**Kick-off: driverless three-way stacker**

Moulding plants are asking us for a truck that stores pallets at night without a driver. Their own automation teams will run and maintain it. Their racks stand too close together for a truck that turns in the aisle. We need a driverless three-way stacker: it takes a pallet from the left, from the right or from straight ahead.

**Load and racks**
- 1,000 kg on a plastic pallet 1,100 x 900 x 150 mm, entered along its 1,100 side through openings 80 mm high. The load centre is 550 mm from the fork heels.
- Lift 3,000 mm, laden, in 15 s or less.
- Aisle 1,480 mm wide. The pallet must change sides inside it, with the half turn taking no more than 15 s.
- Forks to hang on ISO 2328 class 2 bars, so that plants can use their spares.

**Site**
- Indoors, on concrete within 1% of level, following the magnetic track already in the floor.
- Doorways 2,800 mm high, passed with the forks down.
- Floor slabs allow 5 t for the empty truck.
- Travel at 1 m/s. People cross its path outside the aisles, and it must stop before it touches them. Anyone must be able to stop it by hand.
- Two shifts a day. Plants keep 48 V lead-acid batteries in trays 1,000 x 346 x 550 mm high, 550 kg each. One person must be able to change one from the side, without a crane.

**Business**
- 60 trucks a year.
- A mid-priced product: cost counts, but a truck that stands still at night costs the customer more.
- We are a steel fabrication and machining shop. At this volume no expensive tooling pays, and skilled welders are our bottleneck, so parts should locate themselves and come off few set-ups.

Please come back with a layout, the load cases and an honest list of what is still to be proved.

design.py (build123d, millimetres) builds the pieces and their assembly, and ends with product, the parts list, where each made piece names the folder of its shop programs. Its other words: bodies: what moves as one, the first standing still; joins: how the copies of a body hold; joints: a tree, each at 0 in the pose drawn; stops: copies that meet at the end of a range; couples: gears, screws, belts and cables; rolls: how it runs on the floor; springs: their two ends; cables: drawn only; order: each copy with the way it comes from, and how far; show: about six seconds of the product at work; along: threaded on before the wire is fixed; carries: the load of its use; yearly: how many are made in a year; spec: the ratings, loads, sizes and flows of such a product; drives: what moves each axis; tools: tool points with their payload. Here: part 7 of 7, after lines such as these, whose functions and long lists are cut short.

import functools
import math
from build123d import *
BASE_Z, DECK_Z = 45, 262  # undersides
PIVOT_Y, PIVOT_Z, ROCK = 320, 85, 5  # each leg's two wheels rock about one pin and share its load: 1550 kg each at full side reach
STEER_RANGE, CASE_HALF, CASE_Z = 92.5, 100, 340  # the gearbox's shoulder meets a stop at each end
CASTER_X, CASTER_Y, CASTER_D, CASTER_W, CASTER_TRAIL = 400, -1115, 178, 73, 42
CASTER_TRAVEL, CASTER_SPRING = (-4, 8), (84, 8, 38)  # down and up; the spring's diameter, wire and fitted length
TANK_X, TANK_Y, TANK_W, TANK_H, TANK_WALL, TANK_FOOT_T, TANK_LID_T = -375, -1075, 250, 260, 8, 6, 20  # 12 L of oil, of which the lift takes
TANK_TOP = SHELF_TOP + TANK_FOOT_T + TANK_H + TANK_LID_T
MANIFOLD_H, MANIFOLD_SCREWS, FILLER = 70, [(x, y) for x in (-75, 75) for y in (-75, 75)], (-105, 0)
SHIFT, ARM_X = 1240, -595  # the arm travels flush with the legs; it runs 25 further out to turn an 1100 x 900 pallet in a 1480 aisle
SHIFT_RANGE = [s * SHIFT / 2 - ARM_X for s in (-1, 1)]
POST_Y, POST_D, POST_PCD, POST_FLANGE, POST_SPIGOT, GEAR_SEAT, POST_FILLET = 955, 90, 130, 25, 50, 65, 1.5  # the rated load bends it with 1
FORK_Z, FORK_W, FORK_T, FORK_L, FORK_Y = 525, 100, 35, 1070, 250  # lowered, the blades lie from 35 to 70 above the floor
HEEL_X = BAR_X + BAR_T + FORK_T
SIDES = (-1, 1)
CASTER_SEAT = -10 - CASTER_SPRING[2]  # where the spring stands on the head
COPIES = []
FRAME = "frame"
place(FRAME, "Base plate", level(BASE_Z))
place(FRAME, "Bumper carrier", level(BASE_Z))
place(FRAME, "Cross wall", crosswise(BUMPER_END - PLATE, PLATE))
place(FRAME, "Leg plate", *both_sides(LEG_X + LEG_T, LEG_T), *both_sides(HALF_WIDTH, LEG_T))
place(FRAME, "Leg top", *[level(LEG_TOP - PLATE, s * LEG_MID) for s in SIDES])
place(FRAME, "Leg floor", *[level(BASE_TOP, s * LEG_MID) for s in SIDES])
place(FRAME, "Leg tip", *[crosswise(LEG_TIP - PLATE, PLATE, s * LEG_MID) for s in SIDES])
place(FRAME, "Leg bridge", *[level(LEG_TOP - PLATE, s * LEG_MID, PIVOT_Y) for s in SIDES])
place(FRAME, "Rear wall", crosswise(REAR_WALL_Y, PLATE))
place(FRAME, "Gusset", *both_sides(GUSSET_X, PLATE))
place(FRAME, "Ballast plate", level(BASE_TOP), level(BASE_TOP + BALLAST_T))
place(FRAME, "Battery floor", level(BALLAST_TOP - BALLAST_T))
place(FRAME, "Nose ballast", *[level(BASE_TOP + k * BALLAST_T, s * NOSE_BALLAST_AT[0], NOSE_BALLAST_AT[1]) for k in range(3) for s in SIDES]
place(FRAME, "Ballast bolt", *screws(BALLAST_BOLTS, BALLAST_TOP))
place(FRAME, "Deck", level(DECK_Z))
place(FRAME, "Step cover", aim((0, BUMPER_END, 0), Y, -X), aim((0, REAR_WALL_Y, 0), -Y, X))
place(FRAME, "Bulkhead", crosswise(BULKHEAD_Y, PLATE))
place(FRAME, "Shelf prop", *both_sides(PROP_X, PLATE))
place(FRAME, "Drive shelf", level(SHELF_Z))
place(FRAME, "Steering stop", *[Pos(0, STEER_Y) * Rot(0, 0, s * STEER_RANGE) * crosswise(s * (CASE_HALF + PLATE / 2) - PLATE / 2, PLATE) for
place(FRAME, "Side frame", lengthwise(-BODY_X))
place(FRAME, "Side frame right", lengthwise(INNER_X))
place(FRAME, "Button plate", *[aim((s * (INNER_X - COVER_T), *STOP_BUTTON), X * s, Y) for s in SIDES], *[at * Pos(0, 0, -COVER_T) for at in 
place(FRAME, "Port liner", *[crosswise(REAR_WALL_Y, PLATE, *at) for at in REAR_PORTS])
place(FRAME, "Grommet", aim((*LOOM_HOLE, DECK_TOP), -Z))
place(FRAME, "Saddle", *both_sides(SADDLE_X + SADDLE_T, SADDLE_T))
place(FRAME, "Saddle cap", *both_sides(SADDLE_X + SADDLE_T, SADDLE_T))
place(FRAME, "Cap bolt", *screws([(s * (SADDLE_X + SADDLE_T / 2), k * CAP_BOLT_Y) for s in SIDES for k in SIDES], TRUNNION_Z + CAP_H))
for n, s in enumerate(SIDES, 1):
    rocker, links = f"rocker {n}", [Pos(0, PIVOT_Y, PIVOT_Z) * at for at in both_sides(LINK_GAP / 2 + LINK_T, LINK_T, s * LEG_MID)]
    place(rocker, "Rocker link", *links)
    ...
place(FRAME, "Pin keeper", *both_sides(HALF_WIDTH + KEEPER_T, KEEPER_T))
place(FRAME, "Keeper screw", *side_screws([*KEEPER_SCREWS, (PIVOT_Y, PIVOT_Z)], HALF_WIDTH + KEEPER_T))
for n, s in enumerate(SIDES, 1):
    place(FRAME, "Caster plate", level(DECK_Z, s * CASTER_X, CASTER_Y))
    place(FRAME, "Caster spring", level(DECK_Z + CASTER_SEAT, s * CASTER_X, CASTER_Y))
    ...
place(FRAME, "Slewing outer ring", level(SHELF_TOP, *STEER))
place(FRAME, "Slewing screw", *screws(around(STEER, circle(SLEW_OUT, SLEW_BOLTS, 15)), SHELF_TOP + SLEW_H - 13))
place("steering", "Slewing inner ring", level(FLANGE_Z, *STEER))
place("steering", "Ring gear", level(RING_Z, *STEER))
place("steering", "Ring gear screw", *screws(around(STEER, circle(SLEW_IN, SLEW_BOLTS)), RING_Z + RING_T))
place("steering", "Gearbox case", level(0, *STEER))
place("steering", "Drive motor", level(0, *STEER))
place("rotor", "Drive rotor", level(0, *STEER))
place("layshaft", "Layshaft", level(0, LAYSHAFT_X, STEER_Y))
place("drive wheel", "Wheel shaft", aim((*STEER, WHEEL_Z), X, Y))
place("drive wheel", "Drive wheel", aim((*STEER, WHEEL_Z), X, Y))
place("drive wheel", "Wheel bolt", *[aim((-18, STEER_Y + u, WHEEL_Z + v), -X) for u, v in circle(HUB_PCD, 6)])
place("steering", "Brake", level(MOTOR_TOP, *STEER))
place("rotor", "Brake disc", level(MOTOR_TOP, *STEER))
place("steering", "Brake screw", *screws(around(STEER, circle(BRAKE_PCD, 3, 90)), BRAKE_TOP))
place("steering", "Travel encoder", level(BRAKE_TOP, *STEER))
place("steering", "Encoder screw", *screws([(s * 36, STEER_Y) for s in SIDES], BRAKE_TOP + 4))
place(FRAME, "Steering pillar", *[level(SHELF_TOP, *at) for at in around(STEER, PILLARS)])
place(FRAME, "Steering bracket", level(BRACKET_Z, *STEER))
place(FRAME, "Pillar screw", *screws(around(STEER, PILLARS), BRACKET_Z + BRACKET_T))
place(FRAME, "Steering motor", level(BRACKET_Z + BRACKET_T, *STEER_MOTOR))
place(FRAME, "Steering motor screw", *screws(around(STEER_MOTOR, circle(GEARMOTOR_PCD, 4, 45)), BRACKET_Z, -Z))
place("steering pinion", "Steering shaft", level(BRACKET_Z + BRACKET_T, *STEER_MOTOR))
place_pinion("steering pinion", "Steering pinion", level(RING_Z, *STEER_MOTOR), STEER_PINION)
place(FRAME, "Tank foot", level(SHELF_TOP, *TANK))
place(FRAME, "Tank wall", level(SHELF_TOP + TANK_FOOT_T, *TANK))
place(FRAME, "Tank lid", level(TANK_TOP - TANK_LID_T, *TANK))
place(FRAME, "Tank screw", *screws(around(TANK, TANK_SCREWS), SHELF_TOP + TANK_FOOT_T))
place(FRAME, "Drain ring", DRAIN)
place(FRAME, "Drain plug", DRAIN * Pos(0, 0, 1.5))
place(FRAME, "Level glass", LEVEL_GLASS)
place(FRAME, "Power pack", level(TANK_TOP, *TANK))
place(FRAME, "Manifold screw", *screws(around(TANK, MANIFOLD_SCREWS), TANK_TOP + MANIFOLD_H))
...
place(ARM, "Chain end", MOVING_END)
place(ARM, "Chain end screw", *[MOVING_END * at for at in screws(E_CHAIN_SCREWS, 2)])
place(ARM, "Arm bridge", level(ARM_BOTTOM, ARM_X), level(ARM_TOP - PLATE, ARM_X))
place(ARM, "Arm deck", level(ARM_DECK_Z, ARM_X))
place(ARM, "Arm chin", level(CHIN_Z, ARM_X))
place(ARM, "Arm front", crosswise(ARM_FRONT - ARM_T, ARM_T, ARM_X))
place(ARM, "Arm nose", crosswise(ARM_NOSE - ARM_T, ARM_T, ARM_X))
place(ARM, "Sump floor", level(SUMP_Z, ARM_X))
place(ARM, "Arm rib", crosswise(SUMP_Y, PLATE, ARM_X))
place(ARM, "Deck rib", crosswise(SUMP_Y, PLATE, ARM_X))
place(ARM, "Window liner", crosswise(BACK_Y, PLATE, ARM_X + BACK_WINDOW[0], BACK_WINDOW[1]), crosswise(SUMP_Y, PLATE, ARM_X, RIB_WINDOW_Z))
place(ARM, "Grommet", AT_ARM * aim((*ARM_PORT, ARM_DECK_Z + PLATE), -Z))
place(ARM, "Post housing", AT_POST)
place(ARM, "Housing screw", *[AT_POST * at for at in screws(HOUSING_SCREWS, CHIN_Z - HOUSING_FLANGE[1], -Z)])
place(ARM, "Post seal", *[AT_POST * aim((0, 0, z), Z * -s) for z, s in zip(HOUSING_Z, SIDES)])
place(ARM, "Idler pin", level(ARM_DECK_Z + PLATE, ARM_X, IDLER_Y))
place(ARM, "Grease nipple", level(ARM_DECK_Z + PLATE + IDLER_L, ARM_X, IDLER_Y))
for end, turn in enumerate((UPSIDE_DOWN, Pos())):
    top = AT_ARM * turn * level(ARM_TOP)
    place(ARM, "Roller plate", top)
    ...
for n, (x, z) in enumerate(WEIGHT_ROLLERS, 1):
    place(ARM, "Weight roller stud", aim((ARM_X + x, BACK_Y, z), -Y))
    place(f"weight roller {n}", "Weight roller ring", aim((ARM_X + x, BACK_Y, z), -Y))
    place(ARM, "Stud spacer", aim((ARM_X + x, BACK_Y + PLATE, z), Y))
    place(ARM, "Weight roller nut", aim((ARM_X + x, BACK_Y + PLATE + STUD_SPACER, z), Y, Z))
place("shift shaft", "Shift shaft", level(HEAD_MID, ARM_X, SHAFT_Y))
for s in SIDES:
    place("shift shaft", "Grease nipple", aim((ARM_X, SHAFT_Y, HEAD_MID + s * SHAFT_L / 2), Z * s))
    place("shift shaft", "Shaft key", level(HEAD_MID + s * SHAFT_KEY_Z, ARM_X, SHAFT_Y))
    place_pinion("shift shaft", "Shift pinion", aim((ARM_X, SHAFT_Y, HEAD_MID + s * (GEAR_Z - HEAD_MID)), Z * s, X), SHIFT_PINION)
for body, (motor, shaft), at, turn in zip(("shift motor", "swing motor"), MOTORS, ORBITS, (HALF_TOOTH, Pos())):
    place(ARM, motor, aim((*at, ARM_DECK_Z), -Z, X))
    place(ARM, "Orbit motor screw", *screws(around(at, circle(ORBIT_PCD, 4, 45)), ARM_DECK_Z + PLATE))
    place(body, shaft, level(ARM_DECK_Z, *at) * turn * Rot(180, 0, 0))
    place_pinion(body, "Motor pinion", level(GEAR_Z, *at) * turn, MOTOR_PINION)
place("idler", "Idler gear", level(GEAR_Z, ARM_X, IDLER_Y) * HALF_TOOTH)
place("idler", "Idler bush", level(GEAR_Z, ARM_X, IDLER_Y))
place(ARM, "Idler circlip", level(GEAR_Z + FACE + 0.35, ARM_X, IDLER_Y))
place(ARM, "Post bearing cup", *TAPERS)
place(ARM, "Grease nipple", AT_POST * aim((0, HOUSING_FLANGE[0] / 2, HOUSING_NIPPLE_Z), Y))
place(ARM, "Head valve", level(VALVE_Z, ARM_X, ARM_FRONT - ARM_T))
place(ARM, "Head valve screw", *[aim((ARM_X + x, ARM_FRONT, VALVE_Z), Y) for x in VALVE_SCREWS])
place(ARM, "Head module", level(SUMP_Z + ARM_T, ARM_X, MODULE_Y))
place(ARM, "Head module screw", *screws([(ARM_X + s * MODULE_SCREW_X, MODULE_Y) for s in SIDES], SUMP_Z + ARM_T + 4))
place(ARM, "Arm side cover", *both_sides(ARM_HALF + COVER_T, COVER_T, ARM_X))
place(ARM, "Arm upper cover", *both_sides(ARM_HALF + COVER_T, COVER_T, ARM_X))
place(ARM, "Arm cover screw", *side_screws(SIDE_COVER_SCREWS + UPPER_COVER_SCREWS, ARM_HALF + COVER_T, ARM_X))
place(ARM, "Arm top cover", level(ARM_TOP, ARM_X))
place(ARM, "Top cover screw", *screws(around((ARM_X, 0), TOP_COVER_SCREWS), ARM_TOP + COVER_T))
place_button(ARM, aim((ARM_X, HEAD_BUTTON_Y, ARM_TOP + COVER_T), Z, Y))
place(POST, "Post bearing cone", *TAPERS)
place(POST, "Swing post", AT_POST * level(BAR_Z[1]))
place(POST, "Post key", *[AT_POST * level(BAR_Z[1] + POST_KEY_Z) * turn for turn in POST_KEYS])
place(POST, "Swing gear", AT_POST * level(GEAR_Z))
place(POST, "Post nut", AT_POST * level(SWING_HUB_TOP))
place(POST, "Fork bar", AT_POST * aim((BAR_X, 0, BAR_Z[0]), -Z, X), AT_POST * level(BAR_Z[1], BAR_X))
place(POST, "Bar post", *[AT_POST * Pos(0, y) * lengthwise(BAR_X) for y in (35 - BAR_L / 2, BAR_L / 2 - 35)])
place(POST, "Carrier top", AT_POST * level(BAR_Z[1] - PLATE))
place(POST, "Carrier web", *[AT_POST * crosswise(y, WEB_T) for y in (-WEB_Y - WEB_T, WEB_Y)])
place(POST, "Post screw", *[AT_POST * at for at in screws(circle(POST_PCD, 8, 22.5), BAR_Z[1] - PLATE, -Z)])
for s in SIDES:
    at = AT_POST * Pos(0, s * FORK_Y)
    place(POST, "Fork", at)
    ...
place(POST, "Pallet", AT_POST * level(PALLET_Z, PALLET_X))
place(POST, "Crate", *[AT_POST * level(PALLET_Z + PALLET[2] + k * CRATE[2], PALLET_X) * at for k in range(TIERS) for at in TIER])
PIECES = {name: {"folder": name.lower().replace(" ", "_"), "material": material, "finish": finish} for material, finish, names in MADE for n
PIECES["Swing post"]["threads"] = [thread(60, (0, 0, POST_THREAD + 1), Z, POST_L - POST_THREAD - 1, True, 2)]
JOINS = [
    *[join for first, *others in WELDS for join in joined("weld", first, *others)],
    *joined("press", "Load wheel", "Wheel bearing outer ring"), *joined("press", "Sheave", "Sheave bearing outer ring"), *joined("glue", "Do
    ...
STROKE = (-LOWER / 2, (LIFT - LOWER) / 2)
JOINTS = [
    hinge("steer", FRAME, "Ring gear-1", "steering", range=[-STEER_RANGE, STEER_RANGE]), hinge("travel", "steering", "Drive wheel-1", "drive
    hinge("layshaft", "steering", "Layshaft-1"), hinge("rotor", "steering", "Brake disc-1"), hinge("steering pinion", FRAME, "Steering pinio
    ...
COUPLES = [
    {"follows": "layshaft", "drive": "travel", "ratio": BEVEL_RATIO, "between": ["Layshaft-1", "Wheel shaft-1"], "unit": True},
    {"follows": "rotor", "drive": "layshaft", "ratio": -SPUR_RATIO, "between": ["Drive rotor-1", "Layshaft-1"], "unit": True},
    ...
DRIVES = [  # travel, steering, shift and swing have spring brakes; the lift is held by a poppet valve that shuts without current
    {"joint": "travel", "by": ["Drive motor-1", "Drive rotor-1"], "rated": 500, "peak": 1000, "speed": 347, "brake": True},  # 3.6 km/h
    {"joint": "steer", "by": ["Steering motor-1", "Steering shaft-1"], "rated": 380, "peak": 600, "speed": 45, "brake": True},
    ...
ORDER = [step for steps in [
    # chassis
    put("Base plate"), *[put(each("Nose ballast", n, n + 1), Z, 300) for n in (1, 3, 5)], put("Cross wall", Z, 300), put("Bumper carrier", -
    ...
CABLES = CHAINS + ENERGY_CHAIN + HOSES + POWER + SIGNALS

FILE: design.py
product = {
    "name": "Driverless three-way stacker",
    "yearly": 60,
    "pieces": PIECES,
    "bodies": {body: [copy for copy, _, on, _ in COPIES if on == body] for body in dict.fromkeys(c[2] for c in COPIES)},
    "joins": JOINS,
    "joints": JOINTS,
    "stops": [{"joint": "lift", "at": STROKE[0], "between": ["Cylinder rod-1", "Cylinder barrel-1"]}, {"joint": "lift", "at": STROKE[1], "between": ["Cylinder rod-1", "Cylinder barrel-1"]},
              *[stop for n in (1, 2) for stop in ({"joint": "shift", "at": SHIFT_RANGE[n - 1], "between": ["Arm keeper-1", f"Shift stop-{n}"]},
                                                  *[{"joint": f"rocker {n}", "at": s * ROCK, "between": [f"Rocker link-{2 * n}", f"Leg bridge-{n}"]} for s in SIDES],
                                                  *[{"joint": f"caster travel {n}", "at": at, "between": [f"Caster head-{n}", f"Caster plate-{n}"]} for at in CASTER_TRAVEL])],
              *[{"joint": "steer", "at": s * STEER_RANGE, "between": ["Gearbox case-1", f"Steering stop-{n}"]} for n, s in enumerate(SIDES, 1)],
              {"joint": "swing", "at": 0, "between": ["Swing stop-1", "Arm side-2"]}, {"joint": "swing", "at": 180, "between": ["Swing stop-2", "Arm side-1"]}],
    "couples": COUPLES,
    "springs": [{"copy": f"Caster spring-{n}", "from": [FRAME, [s * CASTER_X, CASTER_Y, DECK_Z - 10]], "to": [f"caster head {n}", [s * CASTER_X, CASTER_Y, DECK_Z + CASTER_SEAT]]} for n, s in enumerate(SIDES, 1)],
    "drives": DRIVES,
    "tools": [{"on": "Fork-1", "at": [ARM_X + HEEL_X + 550, POST_Y, FORK_Z + FORK_T], "payload_kg": 1000}],
    "carries": [{"on": ["Fork-1", "Fork-2"], "newtons": 9810}],
    "rolls": {"along": [0, -1, 0], "driven_by": "travel", "wheels": [["travel", "Drive wheel-1"], *[[f"load wheel {n}", f"Load wheel-{n}"] for n in range(1, 5)], *[[f"caster wheel {n}", f"Caster wheel-{n}"] for n in (1, 2)]]},
    "cables": CABLES,
    "order": ORDER,
    "show": [{"move": {"travel": 240}, "seconds": 1.2}, {"move": {"steer": 50}, "seconds": 0.5}, {"move": {"steer": 0}, "seconds": 0.5}, {"move": {"lift": -150}, "seconds": 0.5},
             {"move": {"shift": SHIFT_RANGE[1], "swing": 180}, "seconds": 2}, {"move": {"lift": 900}, "seconds": 1.8}],
    "spec": {"grams": 3900000, "volts": 48, "size": [1370, 2930, 2505],
             "flows": [{"of": "oil", "bar": 0, "in": [TANK_X + FILLER[0], TANK_Y, TANK_TOP - 15], "out": [TANK_X - 45, TANK_Y, TANK_TOP - 230], "bore": 12}]},  # from filler to strainer; the rest is hoses
}
